**Hand-over after the customer visit: digital midi servo for model aircraft**

The customer sells model aircraft parts online, one at a time in a small bag by post. They want a digital midi RC servo: a small positioning drive that turns an arm to the angle the receiver commands. Volume is 50,000 a year.

**Fit**
- Cut-out of 30.4 x 12.4 mm. Two lugs with 4.7 mm holes, 36.6 mm apart, each open to the end through a 3.1 mm mouth.
- Shaft on the long centre line, 4.5 mm from the middle of the cut-out.
- At most 23 mm below the mounting face and 17 mm above it.
- At most 20 g with the lead.
- Takes standard arms: 25-tooth spline, 5.95 mm across, 2 mm tapping screw.
- Lead of at least 220 mm with the universal three-pin plug (0.64 mm square pins at 2.54 mm).

**Performance**
- 4.8 to 6 V from the receiver. Pulses of 1 to 2 ms command 45° each way, wider ones up to 90°.
- Stall torque 0.29 N m on 4.8 V and 0.34 N m on 6 V; 562 deg/s on 6 V.
- The linkage pulls sideways on the shaft with up to 34 N.
- Full torque comes for moments only; the rest of a flight is small corrections.
- It sits inside a wing, at 0 to 50 °C, in damp air and dust but not rain.

**What comes back today**
- People turn the arm by hand to its end. Up to 0.34 N m must do no harm.
- A control surface jams. One minute of that must not burn the servo out.
- People pull on the lead. 20 N must not reach its connections.
- Parcels are dropped. It must survive 1 m in its bag.
- Returned servos are inspected, so it must open and close again with hand tools.
- The type must be readable from above once fitted, on a field of at least 8 x 5 mm.

---

## What the wing and the arm set

At stall, 0.34 N m on a 10 mm arm is the 34 N side pull. The two can act together. The speed, 562 deg/s, is 94 rpm.

The cut-out allows a body 30 x 12 mm. With 0.85 mm walls the room inside is 28.3 x 10.3 mm. That width governs the motor, the wheels and the output bearing. A round 12 mm motor does not go in, so I take a flat can of 10 x 12 x 15 mm: 17,900 rpm and 3.15 mN m at stall on 6 V. It needs about 180:1.

## Folding 180:1 into 10.3 mm

| Choice | Taken | Weighed | Why it loses |
|---|---|---|---|
| Stages | four | three | 5.65:1 each needs 40 teeth on a 7-tooth pinion: 40 x 0.3 = 12 mm pitch diameter |
| Axes | folded back over the motor on two pins | all in a row | 5.65 + 5.8 + 5.8 + 6.4 = 23.65 mm of centres, plus half the motor (6) and half the sensor (4.5), is 34 mm in a 28.3 mm room |
| Gears | plastic | brass | about 0.92 cm³ of gears weighs 1.25 g in plastic and 7.8 g in brass: the servo goes from 17.4 to 24 g |
| Case | three storeys | two halves split lengthwise | every bearing seat would be shared by two shells |
| Closing | screws | glue | it must open again |

The motor stands upright at one end, with the position sensor and the board at the other. The first and third gears share a long pin; the second runs on a short pin above the motor, carried by a hood that bridges the motor pinion.

## Teeth that grow with the load

I allow 90 % efficiency a stage, 65 % in all. The tooth forces are worked back from 0.37 N m at the shaft, the most that the motor gives on 6 V.

| Mesh | Teeth | Module | Working face | Tooth force at stall |
|---|---|---|---|---|
| Motor to first gear | 7:31 | 0.3 | 0.8 mm | 2.7 N |
| First to second | 7:28 | 0.33 | 1.45 mm | 9.7 N |
| Second to third | 8:31 | 0.3 | 3.45 mm | 34 N |
| Third to output | 8:21 | 0.44 | 5.35 mm | 80 N |

- **Ratio:** 31/7 x 28/7 x 31/8 x 21/8 = 180.
- **Torque on 6 V:** 3.15 mN m x 180 x 0.65 = 0.37 N m. On 4.8 V the motor gives 2.52 mN m, so 0.29 N m.
- **Speed on 6 V:** 17,900 / 180.2 x 6 = 596 deg/s, before friction.
- **Motor:** the same can wound for 3 mN m and 17,000 rpm would be 3 % short of torque on 4.8 V, with only 0.7 % of speed to spare for friction. Mine has about 5 % fewer turns of thicker wire, and draws 1.1 A at stall instead of 1 A.
- **Last mesh:** 80 / (5.35 x 0.44 x 0.45 form factor) = 76 MPa. Moist glass-filled nylon bears about 110 MPa. At module 0.3 it would be 111 MPa, hence the coarser teeth.
- **Wide faces:** at 2.65 and 4.15 mm the last two meshes would have a margin of only about 1.15 at stall. Nearly a third more width takes 2 mm of height and gives about 1.45.

The teeth are thinned by 0.06 mm per mesh, so that damp and heat do not bind them.

The two tooth forces on the third gear push the long pin the same way. Between seats 12.15 mm apart they bend it with about 215 N mm, or 1,270 MPa in 1.2 mm. The pins are therefore hardened.

## A shaft that takes a sideways pull

The bearing must pass over the 5.95 mm spline, which rules out a 5 mm bore. I take 6 x 10 x 2.5 mm. The lower support is the gear's own 2.9 mm hub, in a pedestal on the middle case's deck. The third gear's teeth pass 0.15 mm from that hub, so it cannot be thicker, and the pedestal's ring is open on that side. The 2.0 mm opening is narrower than the hub, which stays held.

The pull acts 3.8 mm above the bearing's middle, and the supports are 7.8 mm apart. The bearing takes 34 x (7.8 + 3.8) / 7.8 = 51 N and the hub 17 N. With the tooth force added in the worst direction, that is about 90 N and 60 N.

The inner ring grips the gear by crush ribs. The outer ring slides in the top case, so closing the case puts no load on the bearing.

## Knowing the angle, and surviving hands and jams

A 5 kΩ potentiometer under the deck reads the output directly. It floats until the gear's socket has centred it, then it is glued, so it carries little shaft load.

The controller stops at 90°. A lug under the output gear meets walls on the pedestal at 95°, inside the potentiometer's 110° each way. At 0.34 N m the lug presses with 340 / 3.8 = 90 N, about 45 MPa in bending at its root.

In a jam the motor draws 6 V / 5.4 Ω = 1.1 A, or 6.7 W. After 1 s of full drive without movement the controller cuts the duty to a fifth: 1.3 W at most, until the arm moves or the pulse changes. A pilot who works the stick would bring back the 6.7 W each time, so the firmware must also limit the heat over the whole minute.

## Pieces and how they are made

At 50,000 a year moulds are justified. All open along z without slides, so the tall case walls have 0.5° of draft, and there are no undercuts.

| Piece | Material | Process |
|---|---|---|
| Top case, middle case, bottom cover | PBT-GF30 | injection moulded |
| Output, third and second gears | PA6-GF30 | injection moulded |
| First gear, the fastest moulded one | acetal | injection moulded |
| Motor pinion | brass C360 | turned, drilled, hobbed |
| Control board | FR4 | etched, placed, reflowed |
| Insulating pad | foam | die cut |
| Label | PET film | printed, die cut |
| Gear pins, 1.2 x 15 and 0.8 x 7 | hardened bearing steel | bought |
| Motor, potentiometer, ball bearing, four 1.2 x 22 screws, lead with plug, twist tie | – | bought |

The compound gears are fed on their axis, which avoids weld lines in the teeth. The seats that set the gear centres must lie within 0.02 mm of their places. That needs ground core pins, corrected after the first shots.

## Wires

The flat lead leaves low at the shaft's end, between cover and middle case. A rib in the cover bites 0.2 mm into it, ahead of the solder. Two wires run to the motor. Three run to the potentiometer, in a loop that lets the board be lifted out.

## Building it, and opening it again

1. Press both pins into the middle case and the pinion onto the motor; glue the motor in from below.
2. Drop on the first, second and third gears, then the output gear with its bearing.
3. Grease the teeth and lower the top case. The middle case's 2 mm lips locate it before the long pin enters its seat, 1.55 mm from closed.
4. Glue in the potentiometer from below, solder the wires and the lead with its plug, and fit board, pad and cover.
5. Drive the four screws from below, through cover and middle case into the top case, then add label and tie.

The same screws open everything for inspection. The glued motor and potentiometer are not meant to be replaced.

## Check against the brief

| Target | Verdict |
|---|---|
| Cut-out, lugs, shaft place | met: body 30 x 12 mm, holes and shaft as given |
| 23 mm below, 17 mm above | met: 20.5 and 16.8 mm |
| 20 g | met: 17.4 g |
| Arm, lead, plug | met: 25 teeth, 1.6 mm pilot hole, 250 mm |
| 45° and 90° each way | to be tested, once the firmware is written; the stops at 95° leave room |
| 0.34 N m on 6 V | to be tested: 0.37 worked out, on an assumed efficiency; missed at 50 °C, where the winding has about 12 % more resistance, which leaves 0.33 |
| 0.29 N m on 4.8 V | to be tested: 2.52 mN m x 180 x 0.65 = 0.29, with under 2 % to spare, on the same assumed efficiency; missed at 50 °C, with 0.26. The motor needs a stronger winding, unless the customer wants these torques at room temperature only |
| 562 deg/s | to be tested: 596 before friction, which may take 34 |
| 34 N side pull | to be tested: about 90 N on the bearing and 60 N on the hub; pedestal and lugs are unproven |
| Turning by hand, 0.34 N m | to be tested: about 60 MPa estimated at the stop wall's foot |
| One minute jammed | to be tested, once the firmware is written |
| 20 N on the lead, 1 m drop | to be tested |
| 0 to 50 °C, damp, dust | to be tested |
| Opens and closes with hand tools | met: four screws, no glue across the seams |
| Type field 8 x 5 mm | met: 9.6 x 5.8 mm, printed in three lines, DIGITAL, MIDI and 4.8–6 V, in white capitals 1.4 mm high |

Trade-offs I accept, save the first two and the unsealed case, which stay open:
- The last two meshes have a margin of about 1.45 at stall, less at 50 °C, and lie above their fatigue limit at every stall. There is no clutch, so repeated stalls will wear them out. A tooth stripped in flight frees the control surface, and the model can come down on someone. The customer must say how many stalls a servo has to bear, and the life must be worked out for that; if it falls short, the second, third and output gears need a stronger material. Before release a run of repeated stalls must prove the teeth and the long pin.
- The output rocks by an estimated 2.5° with the motor held. That delays small corrections and can let a control surface flutter. The customer must name the play allowed; for less, teeth and bores must fit closer.
- The seat tolerance is much closer than general moulding; the first shots must prove it.
- The case is not sealed, and nothing holds the arm when the power is off. If damp or dust does harm in the test, the board needs a coating and the seams and shaft need seals.

design.py (build123d, millimetres) builds the pieces and their assembly, and ends with product, the parts list, where each made piece names the folder of its shop programs. Its other words: bodies: what moves as one, the first standing still; joins: how the copies of a body hold; joints: a tree, each at 0 in the pose drawn; flexible: thin and springy; stops: copies that meet at the end of a range; couples: gears, screws, belts and cables; cables: drawn only; order: each copy with the way it comes from, and how far; show: about six seconds of the product at work; in_place: wound, tied or threaded where it sits; yearly: how many are made in a year; spec: the ratings, loads, sizes and flows of such a product; drives: what moves each axis; tolerances: datums, sizes and fits that matter, by piece. Part 1 of 2:

FILE: design.py
"""Digital midi RC servo: three-part case, four spur stages, potentiometer feedback."""

import math
from collections import namedtuple

from build123d import *


# Case. x runs across it, y along it from the label end to the lead, z up from its underside.
LENGTH, WIDTH, HEIGHT = 30, 12, 34
CORNER, EDGE = 1.0, 0.3
DRAFT = 0.5
WALL = 0.85
ROOF = 0.9
COVER_SEAM, TOP_SEAM = 1.8, 18
SEAM_BREAK = 0.15
TOP_LENGTH, TOP_WIDTH = 29.9, 11.9
ROOM_LENGTH, ROOM_WIDTH, ROOM_CORNER, ROOT = LENGTH - 2 * WALL, WIDTH - 2 * WALL, 0.4, 0.25
FIT, LIP_FIT = 0.05, 0.02  # play a side at the cover's lips, and at those that set the top case over the gears
SHOULDER_Z, SLOPE_Y, SLOPE = 27.5, -7, 6
TOWER_D, TOWER_Z, TOWER_BLEND = 12.5, 32.2, 0.8
LOBE_D, CAP_D = 9.0, 11.5
DOME_D, DOME_H = 2.4, 0.7
MARK_Y, MARK_D, MARK_LINE, MARK_DEPTH = -4.6, 2.2, 0.25, 0.1
LUG_SPAN, LUG_WIDTH, LUG_Z, LUG_T, LUG_CORNER = 40.4, 11.2, 20.5, 1.7, 0.7
LUG_PITCH, LUG_HOLE, LUG_MOUTH = 36.6, 4.7, 3.1
LABEL_W, LABEL_L, LABEL_T, LABEL_FROM_CREASE, LABEL_MARGIN = 9.6, 5.8, 0.1, 1.1, 0.25

# Axes: output shaft, long pin, short pin, and the motor under the short pin.
OUTPUT_Y, OUTPUT_CENTRES = 4.5, 6.4
GEAR_CENTRES, MOTOR_CENTRES = 5.8, 5.65
MIDDLE_Y = OUTPUT_Y - OUTPUT_CENTRES
SHORT_PIN_Y, MOTOR_Y = MIDDLE_Y - GEAR_CENTRES, MIDDLE_Y - MOTOR_CENTRES
TRAVEL, STOP_ANGLE = 90, 95  # the controller's limit each way, and the stops beyond it

# Gear train of 180:1, greased
TIP_CLEARANCE, ROOT_ROUND = 0.22, 0.42  # in modules; the last two pinions have deeper roots, for the broad tips of their wheels
Teeth = namedtuple("Teeth", "count shift tip_radius clearance", defaults=[TIP_CLEARANCE])
Stage = namedtuple("Stage", "module centres pinion wheel")
STAGE_1 = Stage(0.3, MOTOR_CENTRES, Teeth(7, 0.45, 1.44), Teeth(31, -0.61, 4.77))
STAGE_2 = Stage(0.33, GEAR_CENTRES, Teeth(7, 0.7, 1.62), Teeth(28, -0.62, 4.81))
STAGE_3 = Stage(0.3, GEAR_CENTRES, Teeth(8, 0.2, 1.54, 0.28), Teeth(31, -0.36, 4.8))
STAGE_4 = Stage(0.44, OUTPUT_CENTRES, Teeth(8, 0.2, 2.27, 0.25), Teeth(21, -0.15, 4.92))
PRESSURE_ANGLE = 25
PINION_THINNING, WHEEL_THINNING = 0.015, 0.045  # the backlash, which leaves the teeth room to swell in damp and heat
SWEEP_R = 4.95  # kept free round the long pin, so that gears 1 and 3 drop straight on

# Gear pins: pressed into the middle case, snug in the top case
LONG_PIN_D, LONG_PIN, SHORT_PIN_D, SHORT_PIN = 1.2, 15, 0.8, 7
PIN_GRIP, PIN_PLAY, PIN_END_PLAY, BORE_PLAY, SEAT_POSITION = 0.01, 0.01, 0.2, 0.03, 0.04
PRESS_BAND, SEAT_BAND, BORE_BAND = [-0.005, 0.005], [0, 0.02], [-0.02, 0]
LEAD_IN, SEAT_FLOOR, THRUST_D = 0.2, 0.3, 2.3

# The gear stack from the deck up. Each gear lies END_PLAY over its seat and can rise by TOP_PLAY;
# wheels that overlap stand further apart than both can float
END_PLAY, TOP_PLAY, FLOAT_MARGIN = 0.05, 0.1, 0.1
DECK_T, DECK_WELL, DECK_BOSS_D, DECK_BOSS_Z = 1.1, 0.25, 2.5, 18.5
DECK_Z, WELL_Z = TOP_SEAM - DECK_T, TOP_SEAM - DECK_WELL
PINION_Z, PINION_H, PINION_BORE = 17.7, 1.1, 1.0
HOOD_D, HOOD_CEILING, HOOD_Z, HOOD_BOSS_D, HOOD_BOSS_Z = 5.8, 18.95, 20.05, 1.9, 20.2
LONG_PIN_Z, SHORT_PIN_Z = DECK_Z + SEAT_FLOOR, HOOD_CEILING + SEAT_FLOOR
GEAR_1_Z, GEAR_1_FACE, GEAR_1_HUB_D, GEAR_1_RECESS_D = 17.95, 0.8, 4.2, 2.8
GEAR_2_FACE, GEAR_2_WEB, GEAR_2_RECESS_D = 1.45, 0.8, 6.2
GEAR_3_FACE, OUTPUT_FACE = 3.45, 5.4
GEAR_2_Z = HOOD_BOSS_Z + END_PLAY + GEAR_2_WEB - GEAR_2_FACE
GEAR_3_Z = GEAR_2_Z + GEAR_2_FACE + TOP_PLAY + 2 * END_PLAY + FLOAT_MARGIN
OUTPUT_Z = GEAR_3_Z + GEAR_3_FACE + TOP_PLAY + END_PLAY + FLOAT_MARGIN
GEAR_1_HUB_TOP = GEAR_2_Z - TOP_PLAY - 2 * END_PLAY - FLOAT_MARGIN
GEAR_1_TOP, GEAR_2_TOP = GEAR_3_Z - END_PLAY, GEAR_3_Z + GEAR_3_FACE + TOP_PLAY
GEAR_3_TEETH_TOP, GEAR_3_TOP = 30.4, 30.55

# Output gear. The spline is the 25-tooth one of standard servo arms (25T, 5.95 across).
SPLINE_TEETH, SPLINE_D, SPLINE_ROOT, SPLINE_H, SPLINE_NECK, SPLINE_ROUND = 25, 5.95, 5.5, 3.3, 0.4, 0.7
ARM_PILOT, ARM_PILOT_DEPTH = 1.6, 6.5  # for the arm's 2 mm tapping screw
BEARING_BORE, BEARING_D, BEARING_W, BEARING_Z = 6, 10, 2.5, 30.6  # MR106
CRUSH_RIBS, CRUSH_RIB_D, CRUSH, SEAT_PLAY = 12, 0.6, 0.05, 0.02  # ribs that grip the bearing and the potentiometer's shaft
INNER_RING_D, OUTER_RING_BORE = 7.2, 8.6
CAP_HOLE, CAP_RELIEF = 6.2, 0.1
COLLAR_D, SHOULDER_D, POCKET_D, POCKET_DEPTH, SOCKET_DEPTH = 6.9, 4.4, 6.4, 2.2, 2.4
HUB_D, HUB_DROP, HUB_PLAY = 2.9, 2.0, 0.04  # the lower journal
STOP_LUG_W, STOP_LUG_R, STOP_LUG_DROP, STOP_BLOCK_W = 2.2, 4.95, 1.6, 3.4

# Pedestal on the gear deck: the output's lower bearing, its thrust seat and both stops
PEDESTAL_W, PEDESTAL_FRONT, PEDESTAL_BACK, PEDESTAL_CLEAR = 10, 3.6, 2.6, 0.25
SEAT_RING_D, SEAT_MOUTH, SEAT_Z = 4.8, 2.0, OUTPUT_Z - END_PLAY
STOP_Z, PEDESTAL_Z = OUTPUT_Z - PEDESTAL_CLEAR, OUTPUT_Z - STOP_LUG_DROP - PEDESTAL_CLEAR
CORING_W, CORING_L, CORING_X, CORING_Y = 1.7, 2.2, 3.2, 0.6

# Motor and potentiometer
MOTOR_D, MOTOR_FLATS, MOTOR_L, MOTOR_BOSS_D, MOTOR_BOSS_H, MOTOR_SHAFT_D = 12, 10, 15, 4, 0.7, 1.0
MOTOR_OHMS, POT_OHMS = 5.4, 5000
MOTOR_Z = DECK_Z - MOTOR_L
MOTOR_TAB_Y, MOTOR_TAB_H, MOTOR_PLAY = 4.4, 0.8, 0.12
KNURL_TEETH, KNURL_D, KNURL_ROOT = 12, 1.08, 0.9
ARMATURE_D, ARMATURE_L, COMMUTATOR_D, COMMUTATOR_L, AIR_GAP, MOTOR_END = 7.4, 9.5, 2.2, 2.4, 0.2, 1.2
POT_D, POT_H, POT_PLAY = 9, 4, 0.15
POT_SHAFT_D, POT_FLAT, POT_FLAT_L, POT_SHAFT_H = 1.6, 1.2, 4.6, 9.4
POT_PEG_D, POT_PEG_Y, POT_TAB_X, POT_TAB_PITCH, POT_TAB_H = 1.2, 3.6, 2.6, 2.4, 1.5

# Case screws, lips and ribs
SCREW_D, SCREW_L, SCREW_INSET, SCREW_SEAT = 1.2, 22, 1.8, 1.05
SCREW_HEAD_D, SCREW_HEAD_H = 2.3, 1.0
SCREW_HOLE, SCREW_RECESS, SCREW_PILOT = 1.4, 2.5, 1.0
SCREWS = [(sx * (WIDTH / 2 - SCREW_INSET), sy * (LENGTH / 2 - SCREW_INSET)) for sx in (-1, 1) for sy in (-1, 1)]
BOSS_D, COLUMN_D, COVER_BOSS_D = 2.7, 3.4, 3.9
LIP_T, LIP_H, LIP_Y, SIDE_LIP, END_LIP = 0.8, 2.0, 10.9, 1.5, 4
COVER_LIP, STUB_X, STUB_L, STUB_T = 14, 2.7, 1.0, 0.6
RIB_T, RIB_H, RIB_Y, CROSS_WALL = 0.9, 0.9, -0.55, 6

# Board, pad and lead
BOARD_W, BOARD_L, BOARD_T, BOARD_Y, BOARD_Z = 10, 15, 0.8, 6.4, 2.4
BOARD_NOTCH_W, BOARD_NOTCH_L, BOARD_CORNER, BOARD_PLAY = 1.7, 1.6, 0.6, 0.15
PAD_W, PAD_L, PAD_T, PAD_Y = 7.5, 10.5, 0.5, 6
CORE_D, CORE_PITCH, WIRE_D = 1.2, 1.25, 0.6
NOTCH_W, PINCH = 2 * CORE_PITCH + CORE_D + 0.1, 0.2
LEAD_PADS = [(k * CORE_PITCH, 6.2) for k in (1, 0, -1)]  # ground, supply, signal; from the board's middle
POT_PADS = [(3.9, y) for y in (1.0, 2.4, 3.8)]  # 3.3 V, wiper, ground
POT_LOOP = [(0.7, 9.4), (-2.2, 9.3), (-4.2, 7.3), (-2.2, 5.3), (2, 5.2)]  # x, z
MOTOR_PADS = [(3.5, -6.4), (-3.5, -6.4)]

# Universal receiver plug: three sockets for 0.64 square pins at 2.54 pitch.
PLUG_W, PLUG_L, PLUG_T, PLUG_KEY, PLUG_PITCH = 7.8, 14, 2.6, 0.6, 2.54
PLUG_CELL, PLUG_NOSE, PLUG_PIN_HOLE = 1.7, 0.8, 0.9
WINDOW_Y, WINDOW_L, WINDOW_W, LATCH_L, LATCH_SLIT, LATCH_HOOK = 9.4, 1.6, 1.5, 3.5, 0.15, 0.3
CONTACT_W, CONTACT_L, CONTACT_BOX, CONTACT_CRIMP, CONTACT_T = 1.6, 11.5, 5.2, 2.5, 0.15
PLUG_PLACE = Location((-14.4, 13.7, 5), (38, -34, -3))

# Twist tie round the four strands of the hank.
TIE_W, TIE_T, TIE_WIRE, TIE_TURNS_APART = 3.8, 0.15, 0.45, 2.2
TIE_TAIL, TIE_STUB, TIE_TAIL_TURN, TIE_STUB_TURN = 7.5, 4, 38, -52
STRAND_PITCH, STRAND_LEAN, HANK_Z, HANK_PLAY = 1.3, 20, 2.3, 0.05
TIE_PLACE = Location((-19.6, 0.8, HANK_Z), (0, 0, -7))

UP = (Align.CENTER, Align.CENTER, Align.MIN)
DOWN = (Align.CENTER, Align.CENTER, Align.MAX)


def level(z):
    return Plane.XY.offset(z)


def polar(r, degrees):
    """A point at that angle from +y, anticlockwise."""
    return (-r * math.sin(math.radians(degrees)), r * math.cos(math.radians(degrees)))


def involute_teeth(stage, teeth, mate, thinning, phase):
    """The outline of a spur gear with round roots; at phase 0 a tooth points along +y."""
    alpha, step = math.radians(PRESSURE_ANGLE), 360 / teeth.count
    base, tip = stage.module * teeth.count / 2 * math.cos(alpha), teeth.tip_radius
    root = stage.centres - mate.tip_radius - teeth.clearance * stage.module
    foot = root + ROOT_ROUND * stage.module
    start = max(base, foot)
    flank = [start + part * (tip - start) for part in (0, 0.1, 0.3, 0.6, 1)]

    def half(r):
        roll = math.acos(min(base / r, 1))
        return math.degrees((math.pi / 2 + 2 * teeth.shift * math.tan(alpha) - thinning / stage.module) / teeth.count + math.tan(alpha) - alpha - math.tan(roll) + roll)

    with BuildSketch(mode=Mode.PRIVATE) as outline:
        with BuildLine():
            for k in range(teeth.count):
                a = phase + k * step
                for side in (-1, 1):
                    for radii in (flank[:3], flank[2:]):
                        ThreePointArc(*[polar(r, a + side * half(r)) for r in radii])
                    if foot < start:
                        Line(polar(foot, a + side * half(start)), polar(start, a + side * half(start)))
                Line(polar(tip, a - half(tip)), polar(tip, a + half(tip)))
                ThreePointArc(polar(foot, a + half(start)), polar(root, a + step / 2), polar(foot, a + step - half(start)))
        make_face()
    return outline.sketch


def pinion_teeth(stage, toward=0):
    """A tooth points that way."""
    return involute_teeth(stage, stage.pinion, stage.wheel, PINION_THINNING, toward)


def wheel_teeth(stage, toward=180):
    """A gap faces that way, where the pinion stands."""
    return involute_teeth(stage, stage.wheel, stage.pinion, WHEEL_THINNING, toward + 180 / stage.wheel.count)


def ratio(stage):
    return -stage.wheel.count / stage.pinion.count


def mouth(d, depth=LEAD_IN, way=1):
    """The lead-in of a bore that runs up (way 1) or down (-1) from z = 0."""
    with BuildPart(mode=Mode.PRIVATE) as cone:
        Cone(d / 2 + depth, d / 2 - depth, 2 * depth, align=UP, rotation=(90 - 90 * way, 0, 0))
    return cone.part


def slope_plane(below=0):
    """The label face, with its origin on the crease."""
    return Plane(origin=(0, SLOPE_Y, SHOULDER_Z - below), x_dir=(1, 0, 0), z_dir=(0, -math.sin(math.radians(SLOPE)), math.cos(math.radians(SLOPE))))


def label_plane():
    """The floor of the label's recess, with its origin in the middle."""
    return Plane(slope_plane(LABEL_T).location * Location((0, -LABEL_FROM_CREASE - LABEL_L / 2, 0)))


def top_case_room():
    """The gear room, as the core of the top case forms it."""
    ceiling, tower_ceiling = SHOULDER_Z - ROOF, TOWER_Z - ROOF
    with BuildPart(mode=Mode.PRIVATE) as walls:
        with BuildSketch(level(TOP_SEAM)):
            RectangleRounded(ROOM_WIDTH, ROOM_LENGTH, ROOM_CORNER)
        extrude(amount=HEIGHT - TOP_SEAM, taper=DRAFT)
    with BuildPart(mode=Mode.PRIVATE) as room:
        add(walls.part)
        split(bisect_by=level(ceiling), keep=Keep.BOTTOM)
        split(bisect_by=slope_plane(ROOF), keep=Keep.BOTTOM)
        fillet([e for e in room.edges() if e.bounding_box().min.Z > LUG_Z and abs(e.center().Y - SLOPE_Y) > 0.5], ROOT)
        # Screw bosses, cored to the ceiling
        with Locations(*[(x, y, TOP_SEAM) for x, y in SCREWS]):
            Cone(BOSS_D / 2, BOSS_D / 2 + 0.08, SHOULDER_Z - TOP_SEAM, align=UP, mode=Mode.SUBTRACT)
            Cone(SCREW_HOLE / 2, SCREW_PILOT / 2 - 0.1, 0.6, align=UP)
        for x, y in SCREWS:
            with Locations((x, y, TOP_SEAM)):
                Cylinder(SCREW_PILOT / 2, ceiling - max(SLOPE_Y - y, 0) * math.tan(math.radians(SLOPE)) - TOP_SEAM, align=UP)
        # Tower and lobe
        for y, d, edge in ((OUTPUT_Y, TOWER_D, 0), (MIDDLE_Y, LOBE_D, ROOT)):
            with BuildPart() as bell:
                with Locations((0, y, tower_ceiling)):
                    Cone(d / 2 - ROOF, d / 2 - ROOF - 0.06, tower_ceiling - ceiling + 2 * ROOT, align=DOWN)
                if edge:
                    fillet(bell.edges().group_by(Axis.Z)[-1], edge)
        # Seat in which the bearing's outer ring slides, relieved over the inner ring
        shoulder = BEARING_Z + BEARING_W + TOP_PLAY
        with Locations((0, OUTPUT_Y, tower_ceiling)):
            Cylinder((BEARING_D + SEAT_PLAY) / 2, shoulder - tower_ceiling, align=UP)
            Cone(BEARING_D / 2 + LEAD_IN, BEARING_D / 2, 2 * LEAD_IN, align=UP)
            Cylinder(OUTER_RING_BORE / 2, shoulder + CAP_RELIEF - tower_ceiling, align=UP)
        add(walls.part, mode=Mode.INTERSECT)
        # Seats of the two pins
        for d, y, z, top in ((LONG_PIN_D, MIDDLE_Y, GEAR_3_TOP, LONG_PIN_Z + LONG_PIN), (SHORT_PIN_D, SHORT_PIN_Y, GEAR_2_TOP, SHORT_PIN_Z + SHORT_PIN)):
            with Locations((0, y, z + TOP_PLAY)):
                Cylinder(THRUST_D / 2, 2, align=UP, mode=Mode.SUBTRACT)
                Cylinder((d + PIN_PLAY) / 2, top + PIN_END_PLAY - z - TOP_PLAY, align=UP)
                add(mouth(d))
    return room.part


def make_top_case():
    with BuildPart() as flanks:
        with BuildSketch(level(LUG_Z)):
            RectangleRounded(TOP_WIDTH, TOP_LENGTH, CORNER)
        extrude(amount=HEIGHT - LUG_Z, taper=DRAFT)
    with BuildPart() as tower:
        rise = TOWER_Z - SHOULDER_Z + 1
        for y, d in ((OUTPUT_Y, TOWER_D), (MIDDLE_Y, LOBE_D)):
            with Locations(Location((0, y, TOWER_Z), (0, 0, math.copysign(90, y)))):
                Cone(d / 2 + rise * math.tan(math.radians(DRAFT)), d / 2, rise, align=DOWN)
        fillet([e for e in tower.edges() if abs(e.center().X) > 1 and e.bounding_box().size.Z > 1], TOWER_BLEND)
        fillet(tower.edges().group_by(Axis.Z)[-1], EDGE)
        add(flanks.part, mode=Mode.INTERSECT)
    with BuildPart() as case:
        # Shoulder with the sloping label face
        add(flanks.part)
        split(bisect_by=level(SHOULDER_Z), keep=Keep.BOTTOM)
        split(bisect_by=slope_plane(), keep=Keep.BOTTOM)
        fillet([e for e in case.edges() if e.bounding_box().min.Z > LUG_Z + 1 and abs(e.center().Y - SLOPE_Y) > 0.1], EDGE)
        with BuildSketch(level(TOP_SEAM)):
            RectangleRounded(TOP_WIDTH, TOP_LENGTH, CORNER)
        extrude(amount=LUG_Z - TOP_SEAM)
        # Recess for the label
        with BuildSketch(label_plane()):
            RectangleRounded(LABEL_W + 2 * LABEL_MARGIN, LABEL_L + 2 * LABEL_MARGIN, EDGE)
        extrude(amount=2 * LABEL_T, dir=(0, 0, 1), mode=Mode.SUBTRACT)
        # Gear tower and bearing cap
        add(tower.part)
        with Locations((0, OUTPUT_Y, TOWER_Z - EDGE)):
            Cylinder(CAP_D / 2, HEIGHT - TOWER_Z + EDGE, align=UP)
        fillet(case.edges().group_by(Axis.Z)[-1], EDGE)
        # Dome over the long pin, and the ring mark
        with BuildSketch(Plane.XZ.offset(-MIDDLE_Y)):
            with Locations((0, TOWER_Z)):
                Ellipse(DOME_D / 2, DOME_H)
                Rectangle(DOME_D, DOME_D, align=(Align.MIN, Align.MIN), mode=Mode.INTERSECT)
        revolve(axis=Axis((0, MIDDLE_Y, 0), (0, 0, 1)))
        with BuildSketch(level(TOWER_Z)):
            with Locations((0, MARK_Y)):
                Circle(MARK_D / 2)
                Circle(MARK_D / 2 - MARK_LINE, mode=Mode.SUBTRACT)
                Circle(MARK_LINE)
        extrude(amount=-MARK_DEPTH, mode=Mode.SUBTRACT)
        # Mounting lugs
        with BuildPart() as lugs:
            with BuildSketch(level(LUG_Z)):
                RectangleRounded(LUG_WIDTH, LUG_SPAN, LUG_CORNER)
            extrude(amount=LUG_T)
            fillet(lugs.edges().group_by(Axis.Z)[-1], EDGE / 2)
            with BuildSketch(level(LUG_Z)):
                with GridLocations(0, LUG_PITCH, 1, 2):
                    Circle(LUG_HOLE / 2)
                with GridLocations(0, LUG_SPAN, 1, 2):
                    Rectangle(LUG_MOUTH, LUG_SPAN - LUG_PITCH)
            extrude(amount=LUG_T, mode=Mode.SUBTRACT)
        add(top_case_room(), mode=Mode.SUBTRACT)
        with Locations((0, OUTPUT_Y, HEIGHT)):
            Hole(CAP_HOLE / 2, ROOF)
    return case.part


def lead_notch(reach=LENGTH / 2 + 1):
    """The way of the flat lead, half in the cover and half in the middle case."""
    with BuildPart(mode=Mode.PRIVATE) as notch:
        with BuildSketch(Plane.XZ.offset(-reach)):
            with Locations((0, COVER_SEAM)):
                SlotOverall(NOTCH_W, CORE_D)
        extrude(amount=reach - ROOM_LENGTH / 2 + 2 * LIP_T)
    return notch.part


def pinch_rib():
    """It lies across the cover's half of the notch and bites into the lead, so that no pull reaches the solder"""
    with BuildPart(mode=Mode.PRIVATE) as rib:
        with Locations((0, (LENGTH + ROOM_LENGTH) / 4 - SEAM_BREAK, COVER_SEAM - CORE_D / 2 + PINCH - EDGE)):
            Cylinder(EDGE, NOTCH_W, rotation=(0, 90, 0))
    return rib.part


def middle_case_room():
    """The room for motor, potentiometer and board, as the core of the middle case forms it"""
    ledge = BOARD_Z + BOARD_T
    with BuildPart(mode=Mode.PRIVATE) as walls:
        with BuildSketch(level(COVER_SEAM)):
            RectangleRounded(ROOM_WIDTH, ROOM_LENGTH, ROOM_CORNER)
        extrude(amount=DECK_Z - COVER_SEAM, taper=DRAFT)
        fillet(walls.edges().group_by(Axis.Z)[-1], ROOT)
    lean = (DECK_Z - ledge) * math.tan(math.radians(DRAFT))
    with BuildPart(mode=Mode.PRIVATE) as room:
        add(walls.part)
        # Corner columns with open channels for the screws, and two ribs; the board lies against their ends
        with Locations(*[(x, y, ledge) for x, y in SCREWS]):
            Cone(COLUMN_D / 2 - lean, COLUMN_D / 2, DECK_Z - ledge, align=UP, mode=Mode.SUBTRACT)
        for x, y in SCREWS:
            with BuildSketch(level(ledge)):
                with Locations(Location((x, y), math.degrees(math.atan2(-math.copysign(1, y), -math.copysign(0.8, x))))):
                    SlotCenterPoint((COLUMN_D / 4, 0), (0, 0), SCREW_HOLE + 2 * lean)
            extrude(amount=DECK_Z - ledge, taper=DRAFT)
        with BuildSketch(level(ledge)):
            with Locations(*[(side * ROOM_WIDTH / 2, RIB_Y) for side in (-1, 1)]):
                Rectangle(2 * RIB_H, RIB_T - 2 * lean)
        extrude(amount=DECK_Z - ledge, taper=-DRAFT, mode=Mode.SUBTRACT)
        # Two cross walls, between which the potentiometer sits; the thicker one also closes the motor's pocket
        for y0, y1 in ((MOTOR_Y + MOTOR_D / 2 + 2 * FIT, OUTPUT_Y - POT_D / 2 - POT_PLAY), (OUTPUT_Y + POT_D / 2 + POT_PLAY, OUTPUT_Y + POT_D / 2 + POT_PLAY + RIB_T)):
            with BuildSketch(level(DECK_Z)):
                with Locations((0, (y0 + y1) / 2)):
                    Rectangle(WIDTH, y1 - y0)
            extrude(amount=-CROSS_WALL, taper=DRAFT, mode=Mode.SUBTRACT)
        # Motor pocket
        with Locations((0, MOTOR_Y, ledge)):
            Cone(MOTOR_D / 2 + FIT + lean, MOTOR_D / 2 + FIT, DECK_Z - ledge, align=UP)
        add(walls.part, mode=Mode.INTERSECT)
        # The side walls are eased beside the motor's flats
        with BuildSketch(level(DECK_Z)):
            with Locations((0, MOTOR_Y)):
                Rectangle(MOTOR_FLATS + MOTOR_PLAY, math.sqrt(MOTOR_D ** 2 - MOTOR_FLATS ** 2) + 2 * EDGE)
        extrude(amount=COVER_SEAM - DECK_Z, taper=-DRAFT)
        # Seat of the motor's boss, and the inside of the hood
        with Locations((0, MOTOR_Y, DECK_Z)):
            Cylinder((MOTOR_BOSS_D + SEAT_PLAY) / 2, WELL_Z - DECK_Z, align=UP)
            add(mouth(MOTOR_BOSS_D, EDGE))
        with Locations((0, MOTOR_Y, WELL_Z)):
            Cone((MOTOR_BOSS_D + SEAT_PLAY) / 2, MOTOR_BOSS_D / 2 - 0.1, HOOD_CEILING - WELL_Z, align=UP)
        # Clear way for the potentiometer's shaft, and the coring of the pedestal to both sides of it
        with Locations((0, OUTPUT_Y, DECK_Z)):
            Cylinder(POT_SHAFT_D / 2 + POT_PLAY, OUTPUT_Z - HUB_DROP - PEDESTAL_CLEAR - DECK_Z, align=UP)
            add(mouth(POT_SHAFT_D + 2 * POT_PLAY, EDGE))
        with BuildPart() as coring:
            with BuildSketch(level(DECK_Z)):
                with Locations(*[(side * CORING_X, OUTPUT_Y + CORING_Y) for side in (-1, 1)]):
                    Rectangle(CORING_W, CORING_L)
            extrude(amount=PEDESTAL_Z - ROOF - DECK_Z, taper=DRAFT)
            fillet(coring.edges().filter_by(lambda e: e.center().Z > TOP_SEAM), ROOM_CORNER)
    return room.part


def stop_face(side, r):
    """A point of the flank of the stop lug, r along it, when the output stands at a stop; from the output's axis."""
    return Vector(polar(r, side * STOP_ANGLE)) + Vector(polar(STOP_LUG_W / 2, side * (STOP_ANGLE + 90)))


def pedestal():
    """A block across the deck with a ring for the output's hub. The stop lug swings round the ring, between two walls"""
    with BuildPart(mode=Mode.PRIVATE) as swing:
        with BuildSketch(level(PEDESTAL_Z)):
            Polygon(stop_face(1, WIDTH), stop_face(1, 1), stop_face(-1, 1), stop_face(-1, WIDTH), (WIDTH, WIDTH), (-WIDTH, WIDTH), align=None)
            Circle(SEAT_RING_D / 2, mode=Mode.SUBTRACT)
            fillet(vertices().sort_by_distance((0, 0, 0))[:2], LEAD_IN)
        extrude(amount=OUTPUT_Z - PEDESTAL_Z)
        fillet(swing.edges().group_by(Axis.Z)[0], LEAD_IN * 0.75)
    with BuildPart(mode=Mode.PRIVATE) as block:
        with BuildSketch(level(TOP_SEAM)):
            with Locations((0, (PEDESTAL_BACK - PEDESTAL_FRONT) / 2)):
                RectangleRounded(PEDESTAL_W, PEDESTAL_FRONT + PEDESTAL_BACK, ROOM_CORNER)
        extrude(amount=STOP_Z - TOP_SEAM, taper=DRAFT)
        add(swing.part, mode=Mode.SUBTRACT)
        with Locations((0, 0, STOP_Z)):
            Cylinder(SEAT_RING_D / 2, SEAT_Z - STOP_Z, align=UP)
        # The hub's bearing is open toward gear 3, whose teeth pass close by; the tooth force presses the hub into its closed side
        with Locations((0, 0, SEAT_Z)):
            depth = HUB_DROP + PEDESTAL_CLEAR - END_PLAY
            Cylinder((HUB_D + HUB_PLAY) / 2, depth, align=DOWN, mode=Mode.SUBTRACT)
            Box(SEAT_MOUTH, SEAT_RING_D, depth, align=(Align.CENTER, Align.MAX, Align.MAX), mode=Mode.SUBTRACT)
            add(mouth(HUB_D, way=-1), mode=Mode.SUBTRACT)
    return block.part


def make_middle_case():
    with BuildPart() as case:
        with BuildSketch(level(COVER_SEAM)):
            RectangleRounded(WIDTH, LENGTH, CORNER)
        extrude(amount=TOP_SEAM - COVER_SEAM, taper=DRAFT)
        # Lips that locate the top case before the pins reach their seats in it
        with BuildPart() as lips:
            with BuildSketch(level(TOP_SEAM)):
                with GridLocations(ROOM_WIDTH - 2 * LIP_FIT - LIP_T, 2 * LIP_Y, 2, 2):
                    Rectangle(LIP_T, SIDE_LIP)
                with GridLocations(0, ROOM_LENGTH - 2 * LIP_FIT - LIP_T, 1, 2):
                    Rectangle(END_LIP, LIP_T)
            extrude(amount=LIP_H, taper=DRAFT)
            chamfer(lips.edges().group_by(Axis.Z)[-1], EDGE)
        # Hood over the motor pinion, and the output's pedestal
        with Locations((0, SHORT_PIN_Y, TOP_SEAM)):
            Cylinder(HOOD_D / 2, HOOD_Z - TOP_SEAM, align=UP)
        with Locations((0, OUTPUT_Y)):
            add(pedestal())
        # Room for gears 1 and 3, which opens the hood toward gear 1 and sinks a well into the deck
        with BuildSketch(level(WELL_Z)):
            with Locations((0, MIDDLE_Y)):
                Circle(SWEEP_R)
        extrude(amount=OUTPUT_Z - WELL_Z, taper=-DRAFT, mode=Mode.SUBTRACT)
        # Bosses that grip the pins and carry gears 1 and 2
        with Locations((0, MIDDLE_Y, WELL_Z)):
            Cylinder(DECK_BOSS_D / 2, DECK_BOSS_Z - WELL_Z, align=UP)
        with Locations((0, SHORT_PIN_Y, HOOD_CEILING)):
            Cylinder(HOOD_BOSS_D / 2, HOOD_BOSS_Z - HOOD_CEILING, align=UP)
        for d, y, floor, top in ((LONG_PIN_D, MIDDLE_Y, LONG_PIN_Z, DECK_BOSS_Z), (SHORT_PIN_D, SHORT_PIN_Y, SHORT_PIN_Z, HOOD_BOSS_Z)):
            with Locations((0, y, top)):
                Cylinder((d - PIN_GRIP) / 2, top - floor, align=DOWN, mode=Mode.SUBTRACT)
                add(mouth(d - PIN_GRIP, LEAD_IN / 2, -1), mode=Mode.SUBTRACT)
        add(middle_case_room(), mode=Mode.SUBTRACT)
        add(lead_notch(), mode=Mode.SUBTRACT)
        # Holes for the potentiometer's peg and the screws
        with Locations((0, OUTPUT_Y + POT_PEG_Y, DECK_Z)):
            Cylinder(POT_PEG_D / 2 + POT_PLAY, DECK_T, align=UP, mode=Mode.SUBTRACT)
        with Locations(*[(x, y, DECK_Z) for x, y in SCREWS]):
            Cylinder(SCREW_HOLE / 2, DECK_T, align=UP, mode=Mode.SUBTRACT)
    return case.part


def make_bottom_cover():
    lip_x, lip_y = ROOM_WIDTH / 2 - FIT - LIP_T / 2, ROOM_LENGTH / 2 - FIT - STUB_T / 2
    with BuildPart() as cover:
        with BuildSketch():
            RectangleRounded(TOP_WIDTH, TOP_LENGTH, CORNER)
        extrude(amount=COVER_SEAM)
        fillet(cover.edges().group_by(Axis.Z)[0], EDGE)
        chamfer(cover.edges().group_by(Axis.Z)[-1], SEAM_BREAK)
        # Tray, with the four screw bosses left standing; the two at the motor's end back its end cap
        with BuildPart(mode=Mode.SUBTRACT) as tray:
            with BuildSketch(level(ROOF)):
                Rectangle(2 * lip_x - LIP_T, 2 * lip_y - STUB_T)
                with Locations(*SCREWS):
                    Circle(COVER_BOSS_D / 2, mode=Mode.SUBTRACT)
            extrude(amount=COVER_SEAM - ROOF)
            fillet(tray.edges().filter_by(Axis.Z), ROOM_CORNER)
            fillet(tray.edges().group_by(Axis.Z)[0], ROOT)
        with BuildPart() as lips:
            with BuildSketch(level(COVER_SEAM)):
                with Locations((0, OUTPUT_Y)):
                    with GridLocations(2 * lip_x, 0, 2, 1):
                        Rectangle(LIP_T, COVER_LIP)
                with GridLocations(2 * STUB_X, 2 * lip_y, 2, 2):
                    Rectangle(STUB_L, STUB_T)
            extrude(amount=BOARD_Z - BOARD_PLAY - COVER_SEAM)
            chamfer(lips.edges().group_by(Axis.Z)[-1], SEAM_BREAK)
        add(lead_notch(), mode=Mode.SUBTRACT)
        add(pinch_rib())
        with Locations(*SCREWS):
            Cylinder(SCREW_HOLE / 2, COVER_SEAM, align=UP, mode=Mode.SUBTRACT)
            Cylinder(SCREW_RECESS / 2, SCREW_SEAT, align=UP, mode=Mode.SUBTRACT)
    return cover.part


def gear_bore(pin_d, bottom, top):
    """The running bore of a compound gear, with a lead-in at each end."""
    with BuildPart(mode=Mode.PRIVATE) as bore:
        with Locations((0, 0, bottom)):
            Cylinder((pin_d + BORE_PLAY) / 2, top - bottom, align=UP)
            add(mouth(pin_d))
        with Locations((0, 0, top)):
            add(mouth(pin_d, way=-1))
    return bore.part


def make_first_gear():
    """Its hollow hub sits over the boss of the long pin, and carries the pinion up to the second gear"""
    seat, top = DECK_BOSS_Z + END_PLAY - GEAR_1_Z, GEAR_1_TOP - GEAR_1_Z
    with BuildPart() as gear:
        extrude(wheel_teeth(STAGE_1), amount=GEAR_1_FACE, dir=(0, 0, 1))
        extrude(pinion_teeth(STAGE_2, 180), amount=top, dir=(0, 0, 1))
        Cylinder(GEAR_1_HUB_D / 2, GEAR_1_HUB_TOP - GEAR_1_Z, align=UP)
        Cylinder(GEAR_1_RECESS_D / 2, seat, align=UP, mode=Mode.SUBTRACT)
        add(gear_bore(LONG_PIN_D, seat, top), mode=Mode.SUBTRACT)
    return gear.part


def make_second_gear():
    """Its rim hangs down round the hood, which gives the teeth their width"""
    seat, top = GEAR_2_FACE - GEAR_2_WEB, GEAR_2_TOP - GEAR_2_Z
    with BuildPart() as gear:
        extrude(wheel_teeth(STAGE_2, 0), amount=GEAR_2_FACE, dir=(0, 0, 1))
        extrude(pinion_teeth(STAGE_3), amount=top, dir=(0, 0, 1))
        Cylinder(GEAR_2_RECESS_D / 2, seat, align=UP, mode=Mode.SUBTRACT)
        add(gear_bore(SHORT_PIN_D, seat, top), mode=Mode.SUBTRACT)
    return gear.part


def make_third_gear():
    """It runs on top of the first gear, and a short hub takes its thrust under the top case"""
    top = GEAR_3_TOP - GEAR_3_Z
    with BuildPart() as gear:
        extrude(wheel_teeth(STAGE_3), amount=GEAR_3_FACE, dir=(0, 0, 1))
        extrude(pinion_teeth(STAGE_4), amount=GEAR_3_TEETH_TOP - GEAR_3_Z, dir=(0, 0, 1))
        Cylinder(THRUST_D / 2, top, align=UP)
        add(gear_bore(LONG_PIN_D, 0, top), mode=Mode.SUBTRACT)
    return gear.part


def flatted_shaft(play=0):
    """The section of the potentiometer's shaft; the flat faces +y."""
    with BuildSketch(mode=Mode.PRIVATE) as section:
        Circle((POT_SHAFT_D + play) / 2)
        with Locations((0, POT_FLAT - (POT_SHAFT_D - play) / 2)):
            Rectangle(POT_SHAFT_D, POT_SHAFT_D, align=(Align.CENTER, Align.MIN), mode=Mode.SUBTRACT)
    return section.sketch


def output_gear_hollows():
    """The pocket and the D socket in the underside of the output gear"""
    with BuildPart(mode=Mode.PRIVATE) as hollows:
        with BuildSketch():
            Circle(POCKET_D / 2)
            Circle(SHOULDER_D / 2, mode=Mode.SUBTRACT)
            Rectangle(STOP_LUG_W, POCKET_D, align=(Align.CENTER, Align.MIN), mode=Mode.SUBTRACT)
            fillet(vertices(), ROOM_CORNER)
        extrude(amount=POCKET_DEPTH)
        fillet(hollows.edges().group_by(Axis.Z)[-1], ROOT)
        # The socket is deeper than the shaft, so that no thrust reaches the potentiometer; two ribs on its flat and one opposite take up the play
        with BuildSketch(level(-HUB_DROP)):
            add(flatted_shaft(SEAT_PLAY))
            with Locations((0, POT_FLAT - (POT_SHAFT_D - CRUSH_RIB_D) / 2 - CRUSH)):
                with GridLocations(POT_SHAFT_D / 2, 0, 2, 1):
                    Circle(CRUSH_RIB_D / 2, mode=Mode.SUBTRACT)
            with Locations((0, CRUSH - (POT_SHAFT_D + CRUSH_RIB_D) / 2)):
                Circle(CRUSH_RIB_D / 2, mode=Mode.SUBTRACT)
        extrude(amount=HUB_DROP + SOCKET_DEPTH)
        with Locations((0, 0, -HUB_DROP)):
            Cone(POT_SHAFT_D / 2 + 0.15, POT_SHAFT_D / 2 - 0.15, 2 * EDGE, align=UP)
    return hollows.part


def make_output_gear():
    """Its origin lies in the underside of the teeth, the face that rests on the pedestal's ring."""
    seat, neck, top = BEARING_Z - OUTPUT_Z, HEIGHT + SPLINE_NECK - OUTPUT_Z, HEIGHT + SPLINE_H - OUTPUT_Z
    step = 360 / SPLINE_TEETH
    with BuildPart() as crown:
        Cylinder(BEARING_BORE / 2, top, align=UP)
        fillet(crown.edges().group_by(Axis.Z)[-1], SPLINE_ROUND)
    with BuildPart() as spline:
        with BuildSketch(level(neck)):
            Polygon(*[polar(d / 2, step * (k + part)) for k in range(SPLINE_TEETH) for d, part in ((SPLINE_D, -0.15), (SPLINE_D, 0.15), (SPLINE_ROOT, 0.4), (SPLINE_ROOT, 0.6))], align=None)
        extrude(amount=top - neck)
        add(crown.part, mode=Mode.INTERSECT)
    with BuildPart() as gear:
        # Hub, which runs in the pedestal
        Cylinder(HUB_D / 2, HUB_DROP, align=DOWN)
        chamfer(gear.edges().group_by(Axis.Z)[0], LEAD_IN)
        # Bearing journal, with crush ribs and a collar for the inner ring
        Cylinder((BEARING_BORE - SEAT_PLAY) / 2, neck, align=UP)
        with PolarLocations((BEARING_BORE - CRUSH_RIB_D) / 2 + CRUSH, CRUSH_RIBS):
            Cylinder(CRUSH_RIB_D / 2, seat + BEARING_W - 2 * EDGE, align=UP)
            with Locations((0, 0, seat + BEARING_W - 2 * EDGE)):
                Cone(CRUSH_RIB_D / 2, CRUSH_RIB_D / 2 - 2 * CRUSH, 2 * EDGE, align=UP)
        Cylinder(COLLAR_D / 2, seat, align=UP)
        extrude(wheel_teeth(STAGE_4), amount=OUTPUT_FACE, dir=(0, 0, 1))
        add(spline.part)
        # The stop lug hangs from a block that fills the teeth which never mesh
        for width, height in ((STOP_BLOCK_W, OUTPUT_FACE), (STOP_LUG_W, -STOP_LUG_DROP)):
            with BuildSketch():
                Circle(STOP_LUG_R)
                Rectangle(width, 2 * STOP_LUG_R, align=(Align.CENTER, Align.MIN), mode=Mode.INTERSECT)
                Circle(SEAT_RING_D / 2 + PEDESTAL_CLEAR, mode=Mode.SUBTRACT)
                fillet(vertices(), LEAD_IN)
            extrude(amount=height)
        add(output_gear_hollows(), mode=Mode.SUBTRACT)
        with Locations((0, 0, top)):
            CounterSinkHole(ARM_PILOT / 2, ARM_PILOT / 2 + 0.2, ARM_PILOT_DEPTH, 90)
    return gear.part


def make_motor_pinion():
    with BuildPart() as pinion:
        extrude(pinion_teeth(STAGE_1, -90), amount=PINION_H, dir=(0, 0, 1))
        Cylinder(PINION_BORE / 2, PINION_H, align=UP, mode=Mode.SUBTRACT)
    return pinion.part


def make_label():
    with BuildPart() as label:
        with BuildSketch():
            RectangleRounded(LABEL_W, LABEL_L, EDGE)
        extrude(amount=LABEL_T)
    return label.part


def make_insulating_pad():
    with BuildPart() as pad:
        with BuildSketch():
            RectangleRounded(PAD_W, PAD_L, CORNER)
        extrude(amount=PAD_T)
    return pad.part


def board_outline():
    """Notched for the two screws at the lead's end"""
    with BuildSketch(mode=Mode.PRIVATE) as outline:
        Rectangle(BOARD_W, BOARD_L)
        with Locations(*[(side * BOARD_W / 2, BOARD_L / 2) for side in (-1, 1)]):
            Rectangle(2 * BOARD_NOTCH_W, 2 * BOARD_NOTCH_L, mode=Mode.SUBTRACT)
        fillet(outline.vertices(), BOARD_CORNER)
    return outline.sketch


def make_control_board():
    with BuildPart() as board:
        extrude(board_outline(), amount=BOARD_T)
    return board.part


def make_motor():
    """The can, with its origin in the front face."""
    with BuildPart() as motor:
        with BuildSketch():
            Circle(MOTOR_D / 2)
            Rectangle(MOTOR_FLATS, MOTOR_D + 1, mode=Mode.INTERSECT)
        extrude(amount=-MOTOR_L)
        fillet(motor.edges().group_by(Axis.Z)[-1], EDGE)
        Cylinder(MOTOR_BOSS_D / 2, MOTOR_BOSS_H, align=UP)
        with Locations((0, 0, -MOTOR_L)):
            Cylinder(MOTOR_BOSS_D / 2, MOTOR_BOSS_H, align=DOWN)
            with GridLocations(0, 2 * MOTOR_TAB_Y, 1, 2):
                Box(1.2, 0.3, MOTOR_TAB_H, align=DOWN)
            Cylinder(MOTOR_SHAFT_D / 2 + 0.02, MOTOR_L + MOTOR_BOSS_H, align=UP, mode=Mode.SUBTRACT)
        with Locations((0, 0, -MOTOR_END)):
            Cylinder(ARMATURE_D / 2 + AIR_GAP, MOTOR_L - 2 * MOTOR_END, align=DOWN, mode=Mode.SUBTRACT)
    return motor.part


def make_motor_rotor():
    """Shaft, armature and commutator; the shaft's end is knurled for the pinion."""
    with BuildPart() as rotor:
        with BuildSketch(level(PINION_Z - DECK_Z)):
            Circle(KNURL_D / 2)
            with PolarLocations(KNURL_ROOT / 2, KNURL_TEETH):
                Polygon((0, 0), (0.2, -0.16), (0.2, 0.16), align=None, mode=Mode.SUBTRACT)
        extrude(amount=PINION_H - EDGE)
        with Locations((0, 0, PINION_Z - DECK_Z)):
            Cylinder(KNURL_ROOT / 2 - FIT, PINION_H, align=UP)
            Cylinder(MOTOR_SHAFT_D / 2, PINION_Z - MOTOR_Z - END_PLAY, align=DOWN)
        with Locations((0, 0, -MOTOR_END - AIR_GAP)):
            Cylinder(ARMATURE_D / 2, ARMATURE_L, align=DOWN)
            Cylinder(COMMUTATOR_D / 2, ARMATURE_L + COMMUTATOR_L, align=DOWN)
    return rotor.part


def make_potentiometer():
    """Its origin lies in the face that seats under the deck."""
    with BuildPart() as pot:
        Cylinder(POT_D / 2, POT_H, align=DOWN)
        with Locations((0, POT_PEG_Y, 0)):
            Cylinder(POT_PEG_D / 2, DECK_T - 0.1, align=UP)
        with Locations((0, 0, -POT_H)):
            with Locations((POT_TAB_X, 0)):
                with GridLocations(0, POT_TAB_PITCH, 1, 3):
                    Box(0.3, 1, POT_TAB_H, align=DOWN)
        with Locations((0, 0, 1 - POT_H)):
            Cylinder(POT_SHAFT_D / 2 + 0.02, POT_H, align=UP, mode=Mode.SUBTRACT)
    return pot.part


def make_potentiometer_shaft():
    with BuildPart() as shaft:
        with Locations((0, 0, 1 - POT_H)):
            Cylinder(POT_SHAFT_D / 2, POT_H - 1 + POT_SHAFT_H - POT_FLAT_L, align=UP)
        extrude(flatted_shaft(), amount=POT_SHAFT_H)
        chamfer(shaft.edges().group_by(Axis.Z)[-1], 0.2)
    return shaft.part


def ring(bore, outside):
    with BuildPart() as piece:
        with BuildSketch():
            Circle(outside / 2)
            Circle(bore / 2, mode=Mode.SUBTRACT)
        extrude(amount=BEARING_W)
        chamfer(piece.edges().filter_by(GeomType.CIRCLE), 0.1)
    return piece.part


def make_bearing_inner_ring():
    return ring(BEARING_BORE, INNER_RING_D)


def make_bearing_outer_ring():
    """With its cage and balls."""
    with BuildPart() as outer:
        add(ring(OUTER_RING_BORE, BEARING_D))
        with BuildSketch(level(0.2)):
            Circle(OUTER_RING_BORE / 2 + 0.2)
            Circle(INNER_RING_D / 2 + 0.02, mode=Mode.SUBTRACT)
        extrude(amount=BEARING_W - 0.4)
    return outer.part


def pin(d, length):
    with BuildPart() as piece:
        Cylinder(d / 2, length, align=UP)
        chamfer(piece.edges().filter_by(GeomType.CIRCLE), 0.1)
    return piece.part


def make_long_gear_pin():
    return pin(LONG_PIN_D, LONG_PIN)


def make_short_gear_pin():
    return pin(SHORT_PIN_D, SHORT_PIN)


def make_case_screw():
    with BuildPart() as screw:
        Cylinder(SCREW_HEAD_D / 2, SCREW_HEAD_H, align=UP)
        fillet(screw.edges().group_by(Axis.Z)[-1], 0.4)
        Cylinder(SCREW_D / 2, SCREW_L - 1, align=DOWN)
        with Locations((0, 0, 1 - SCREW_L)):
            Cone(0.1, SCREW_D / 2, 1, align=DOWN)
        with BuildSketch(level(SCREW_HEAD_H)):
            Rectangle(1.3, 0.3)
            Rectangle(0.3, 1.3)
        extrude(amount=-0.55, mode=Mode.SUBTRACT)
    return screw.part


def make_plug_housing():
    """Its origin lies in the middle of the face where the cores enter; the windows face +z."""
    with BuildPart() as plug:
        Box(PLUG_W, PLUG_L, PLUG_T, align=(Align.CENTER, Align.MIN, Align.CENTER))
        chamfer(plug.edges().filter_by(Axis.Y).group_by(Axis.Z)[0], PLUG_KEY)
        fillet(plug.edges().filter_by(Axis.Y).group_by(Axis.Z)[-1], 0.2)
        with GridLocations(PLUG_PITCH, 0, 3, 1):
            Box(PLUG_CELL, PLUG_L - PLUG_NOSE, PLUG_CELL, align=(Align.CENTER, Align.MIN, Align.CENTER), mode=Mode.SUBTRACT)
            Box(PLUG_PIN_HOLE, PLUG_L, PLUG_PIN_HOLE, align=(Align.CENTER, Align.MIN, Align.CENTER), mode=Mode.SUBTRACT)
        # Windows, and the slits that free the three latches
        with BuildSketch():
            with Locations((0, WINDOW_Y)):
                with GridLocations(PLUG_PITCH, 0, 3, 1):
                    Rectangle(WINDOW_W, WINDOW_L)
                    with GridLocations(WINDOW_W - LATCH_SLIT, 0, 2, 1):
                        Rectangle(LATCH_SLIT, LATCH_L + WINDOW_L / 2, align=(Align.CENTER, Align.MAX))
        extrude(amount=PLUG_T / 2, mode=Mode.SUBTRACT)
        # Each latch drops behind the box of its contact
        with Locations((0, PLUG_L - PLUG_NOSE - CONTACT_BOX - FIT, PLUG_CELL / 2)):
            with GridLocations(PLUG_PITCH, 0, 3, 1):
                Box(WINDOW_W - 2 * LATCH_SLIT, 1, LATCH_HOOK, align=(Align.CENTER, Align.MAX, Align.MAX))
    return plug.part


def make_socket_contact():
    """A box for the pin and a crimp barrel, with its origin at the tip."""
    with BuildPart() as contact:
        with BuildSketch(Plane.XZ):
            RectangleRounded(CONTACT_W, CONTACT_W, 0.2)
        extrude(amount=CONTACT_BOX)
        with BuildSketch(Plane.XZ):
            Circle(CORE_D / 2 - 0.1)
        extrude(amount=CONTACT_L)
        with BuildSketch(Plane.XZ.offset(CONTACT_L)):
            Circle(CONTACT_W / 2)
        extrude(amount=-CONTACT_CRIMP)
        with BuildSketch(Plane.XZ.offset(CONTACT_L)):
            Circle(CORE_D / 2 + 0.02)
        extrude(amount=CONTACT_T - CONTACT_CRIMP, mode=Mode.SUBTRACT)
        with BuildSketch(Plane.XZ):
            Rectangle(0.64, 0.64)
        extrude(amount=CONTACT_BOX - CONTACT_T, mode=Mode.SUBTRACT)
    return contact.part


def hank_section(grow):
    """The outline round the four leaning strands."""
    lean = math.radians(STRAND_LEAN)
    x, z, half = CORE_PITCH * math.sin(lean), CORE_PITCH * math.cos(lean), 1.5 * STRAND_PITCH
    with BuildSketch(mode=Mode.PRIVATE) as section:
        Polygon((-half - x, -z), (half - x, -z), (half + x, z), (-half + x, z), align=None)
        offset(amount=CORE_D / 2 + HANK_PLAY + grow)
    return section.sketch


def make_twist_tie():
    """Two turns of foil with a wire down its middle, and its two ends; the hank runs along y."""
    crown = CORE_PITCH * math.cos(math.radians(STRAND_LEAN)) + CORE_D / 2 + HANK_PLAY
    with BuildPart() as tie:
        for y, layers in ((TIE_TURNS_APART / 2, 1), (-TIE_TURNS_APART / 2, 2)):
            extrude(Plane.XZ.offset(-y) * hank_section(layers * TIE_T), amount=TIE_W / 2, both=True)
            extrude(Plane.XZ.offset(-y) * hank_section(layers * TIE_T + TIE_T), amount=TIE_WIRE / 2, both=True)
        for at, turn, length, bare in (((1.2, -0.9, crown + 0.5), (0, -7, 180 + TIE_TAIL_TURN), TIE_TAIL, 1.1), ((0.6, 2.4, crown + 0.1), (0, 0, TIE_STUB_TURN), TIE_STUB, 0)):
            with Locations(Location(at, turn)):
                Box(length, TIE_W if bare else TIE_W / 2, TIE_T, align=(Align.MIN, Align.CENTER, Align.CENTER))
                Cylinder(TIE_WIRE / 2, length + bare, rotation=(0, 90, 0), align=UP)
        extrude(Plane.XZ * hank_section(0), amount=TIE_W, both=True, mode=Mode.SUBTRACT)
    return tie.part


def contact_place(k):
    return PLUG_PLACE * Location((k * PLUG_PITCH, PLUG_L - PLUG_NOSE, 0))

if __name__ == "__main__":
    case_screw, socket_contact = make_case_screw(), make_socket_contact()
    assembly = Compound(children=[
        Location((0, 0, 0)) * make_middle_case(),  # Middle case-1
        Location((0, 0, 0)) * make_top_case(),  # Top case-1
        Location((0, 0, 0)) * make_bottom_cover(),  # Bottom cover-1
        *[Location((x, y, SCREW_SEAT), (180, 0, 0)) * case_screw for x, y in SCREWS],  # Case screw
        Location((0, MOTOR_Y, DECK_Z)) * make_motor(),  # Motor-1
        Location((0, MOTOR_Y, DECK_Z)) * make_motor_rotor(),  # Motor rotor-1
        Location((0, MOTOR_Y, PINION_Z), (0, 0, 90)) * make_motor_pinion(),  # Motor pinion-1
        Location((0, MIDDLE_Y, LONG_PIN_Z)) * make_long_gear_pin(),  # Long gear pin-1
        Location((0, SHORT_PIN_Y, SHORT_PIN_Z)) * make_short_gear_pin(),  # Short gear pin-1
        Location((0, MIDDLE_Y, GEAR_1_Z)) * make_first_gear(),  # First gear-1
        Location((0, SHORT_PIN_Y, GEAR_2_Z)) * make_second_gear(),  # Second gear-1
        Location((0, MIDDLE_Y, GEAR_3_Z)) * make_third_gear(),  # Third gear-1
        Location((0, OUTPUT_Y, OUTPUT_Z)) * make_output_gear(),  # Output gear-1
        Location((0, OUTPUT_Y, BEARING_Z)) * make_bearing_inner_ring(),  # Bearing inner ring-1
        Location((0, OUTPUT_Y, BEARING_Z)) * make_bearing_outer_ring(),  # Bearing outer ring-1
        Location((0, OUTPUT_Y, DECK_Z)) * make_potentiometer(),  # Potentiometer-1
        Location((0, OUTPUT_Y, DECK_Z)) * make_potentiometer_shaft(),  # Potentiometer shaft-1
        Location((0, BOARD_Y, BOARD_Z)) * make_control_board(),  # Control board-1
        Location((0, PAD_Y, ROOF)) * make_insulating_pad(),  # Insulating pad-1
        label_plane().location * make_label(),  # Label-1
        PLUG_PLACE * make_plug_housing(),  # Plug housing-1
        *[contact_place(k) * socket_contact for k in (1, 0, -1)],  # Socket contact
        TIE_PLACE * make_twist_tie(),  # Twist tie-1
    ])


def through_tie(strand, way):
    """Where a strand (0 to 3, from -x) enters and leaves the tie; way is 1 toward +y."""
    reach = (TIE_W + TIE_TURNS_APART) / 2
    return [(*(TIE_PLACE * Location(((strand - 1.5) * STRAND_PITCH, y * way, 0))).position, -way * STRAND_LEAN) for y in (-reach, 0, reach)]


# The middle core of the lead, from the board to the plug: x, y, z, and how far the flat lead leans to the left from upright.
LEAD_WAY = [
    (0, BOARD_Y + LEAD_PADS[1][1], COVER_SEAM, -90), (0, 14, COVER_SEAM, -90), (0, 15.5, COVER_SEAM, -90), (0.1, 17.2, 1.85, -80), (-0.5, 20, 2, -50), (-3.3, 22, 2.2, -30),
    (-6.6, 21.1, 2.1, -25), (-10.9, 18.4, 1.8, -35), (-14.9, 15, 1.4, -60), (-16.6, 11.5, 1.6, -40), (-17.8, 7.5, 2.1, 5), *through_tie(2, -1),
    (-19.8, -7.8, 1.9, 15), (-19.9, -13.8, 1.9, 15), (-20.1, -20.8, 1.9, 10), (-20.4, -26, 1.9, 0), (-21.3, -28.9, 1.9, 0), (-23.2, -29, 1.9, 0),
    (-24.6, -26.8, 1.9, 0), (-25.5, -23.1, 1.9, 0), (-25.1, -19.7, 1.9, 0), (-23, -15, 1.9, -10), (-21.4, -9.3, 1.9, -20), *through_tie(1, 1),
    (-19.5, 8, 1.8, -28), (-19.4, 12.5, 1.5, -50), (-18.1, 19, 1.3, -64), (-17.6, 24, 1.3, -64), (-18.1, 26.6, 2.2, -56), (-19.2, 27.7, 4.5, 0),
    (-20.3, 26.6, 6.9, 56), (-20.8, 24, 7.9, 64), (-20.8, 20, 7.2, 64), (-20.7, 15, 5.5, 60), (-20.7, 9.5, 3.3, 45), *through_tie(0, -1),
    (-22.8, -8.8, 1.9, 20), (-24.2, -13.5, 1.9, 15), (-26.2, -17.6, 1.9, 5), (-26.9, -21, 1.9, 0), (-26.4, -25, 1.9, 0), (-24.9, -29, 1.9, 0),
    (-22.6, -30.9, 1.9, 0), (-20.2, -29.9, 1.9, 0), (-19, -26.6, 1.9, 0), (-18.7, -21.6, 1.9, -10), (-18.5, -13.7, 1.9, -15), (-18.4, -7.4, 1.9, -15), *through_tie(3, 1),
    (-16.2, 7.4, 2.5, -25), (-14.7, 10.6, 3.5, -50),
]


def cable(d, finish, points, first=None, last=None):
    """A wire through the points, each with the direction from its neighbour before to its neighbour after."""
    points = [Vector(p) for p in points]
    legs = [(b - a).normalized() for a, b in zip(points, points[1:])]
    ways = [Vector(first) if first else legs[0], *(a + b for a, b in zip(legs, legs[1:])), Vector(last) if last else legs[-1]]
    return {"d": d, "finish": finish, "through": [["case", list(p), list(w.normalized())] for p, w in zip(points, ways)]}


def lead_core(k, finish):
    """Core k of the flat lead: 1 ground, 0 supply, -1 signal."""
    middle = [Vector(p[:3]) for p in LEAD_WAY] + [PLUG_PLACE.position]
    points = []
    for i, (*_, lean) in enumerate(LEAD_WAY):
        way = (middle[i + 1] - middle[i]).normalized() + (middle[i] - middle[max(i - 1, 0)] if i else Vector(0, 1, 0)).normalized()
        left = Vector(0, 0, 1).cross(way).normalized()
        across = way.cross(left).normalized() * math.cos(math.radians(lean)) + left * math.sin(math.radians(lean))
        points.append(middle[i] + across * (k * CORE_PITCH))
    crimp = [(contact_place(k) * Location((0, y, 0))).position for y in (PLUG_NOSE - PLUG_L - 0.6, -CONTACT_L, CONTACT_CRIMP - CONTACT_L - 2 * CONTACT_T)]
    return cable(CORE_D, finish, points + crimp)


def potentiometer_wire(k, finish):
    """From a tab of the potentiometer to the board, in a loop that lets the board be lifted out"""
    x, y = POT_PADS[k]
    tab, pad = Vector(POT_TAB_X, OUTPUT_Y + (k - 1) * POT_TAB_PITCH, DECK_Z - POT_H - POT_TAB_H), Vector(x, BOARD_Y + y, BOARD_Z + BOARD_T)
    loop = [(x, tab.Y + (pad.Y - tab.Y) * i / (len(POT_LOOP) - 1), z) for i, (x, z) in enumerate(POT_LOOP)]
    return cable(WIRE_D, finish, [tab, *loop, pad], (0, 0, -1), (0, 0, -1))


def motor_wire(k, finish):
    """From a tab of the motor along the cover's floor to the underside of the board"""
    (x, y), z = MOTOR_PADS[k], MOTOR_Z - MOTOR_TAB_H / 2 - 0.05
    way = [(0, MOTOR_Y + MOTOR_TAB_Y + 0.15, z)] if k else [(0.6, MOTOR_Y - MOTOR_TAB_Y, z), (3.2, MOTOR_Y - 1, z), (2.6, MOTOR_Y + 3.5, z)]
    return cable(WIRE_D, finish, [*way, (x, BOARD_Y + y, BOARD_Z - WIRE_D / 2)])


CASE = {"material": "PBT-GF30", "finish": "#2b2b2a plastic"}
MOTOR = "brushed DC motor 6 V, flat can 10 x 12 x 15, 17900 rpm, 3.15 mN m and 1.1 A at stall, knurled shaft"
POTENTIOMETER = "servo potentiometer 5 kOhm, 9 mm, 220 degrees, 1.6 mm flatted shaft"
PLUG = "servo connector, 3-pin universal plug at 2.54 pitch, 6 V 3 A, crimped on a 250 mm lead"
BEARING = "ball bearing MR106 6 x 10 x 2.5"

product = {
    "name": "Digital midi RC servo",
    "yearly": 50000,
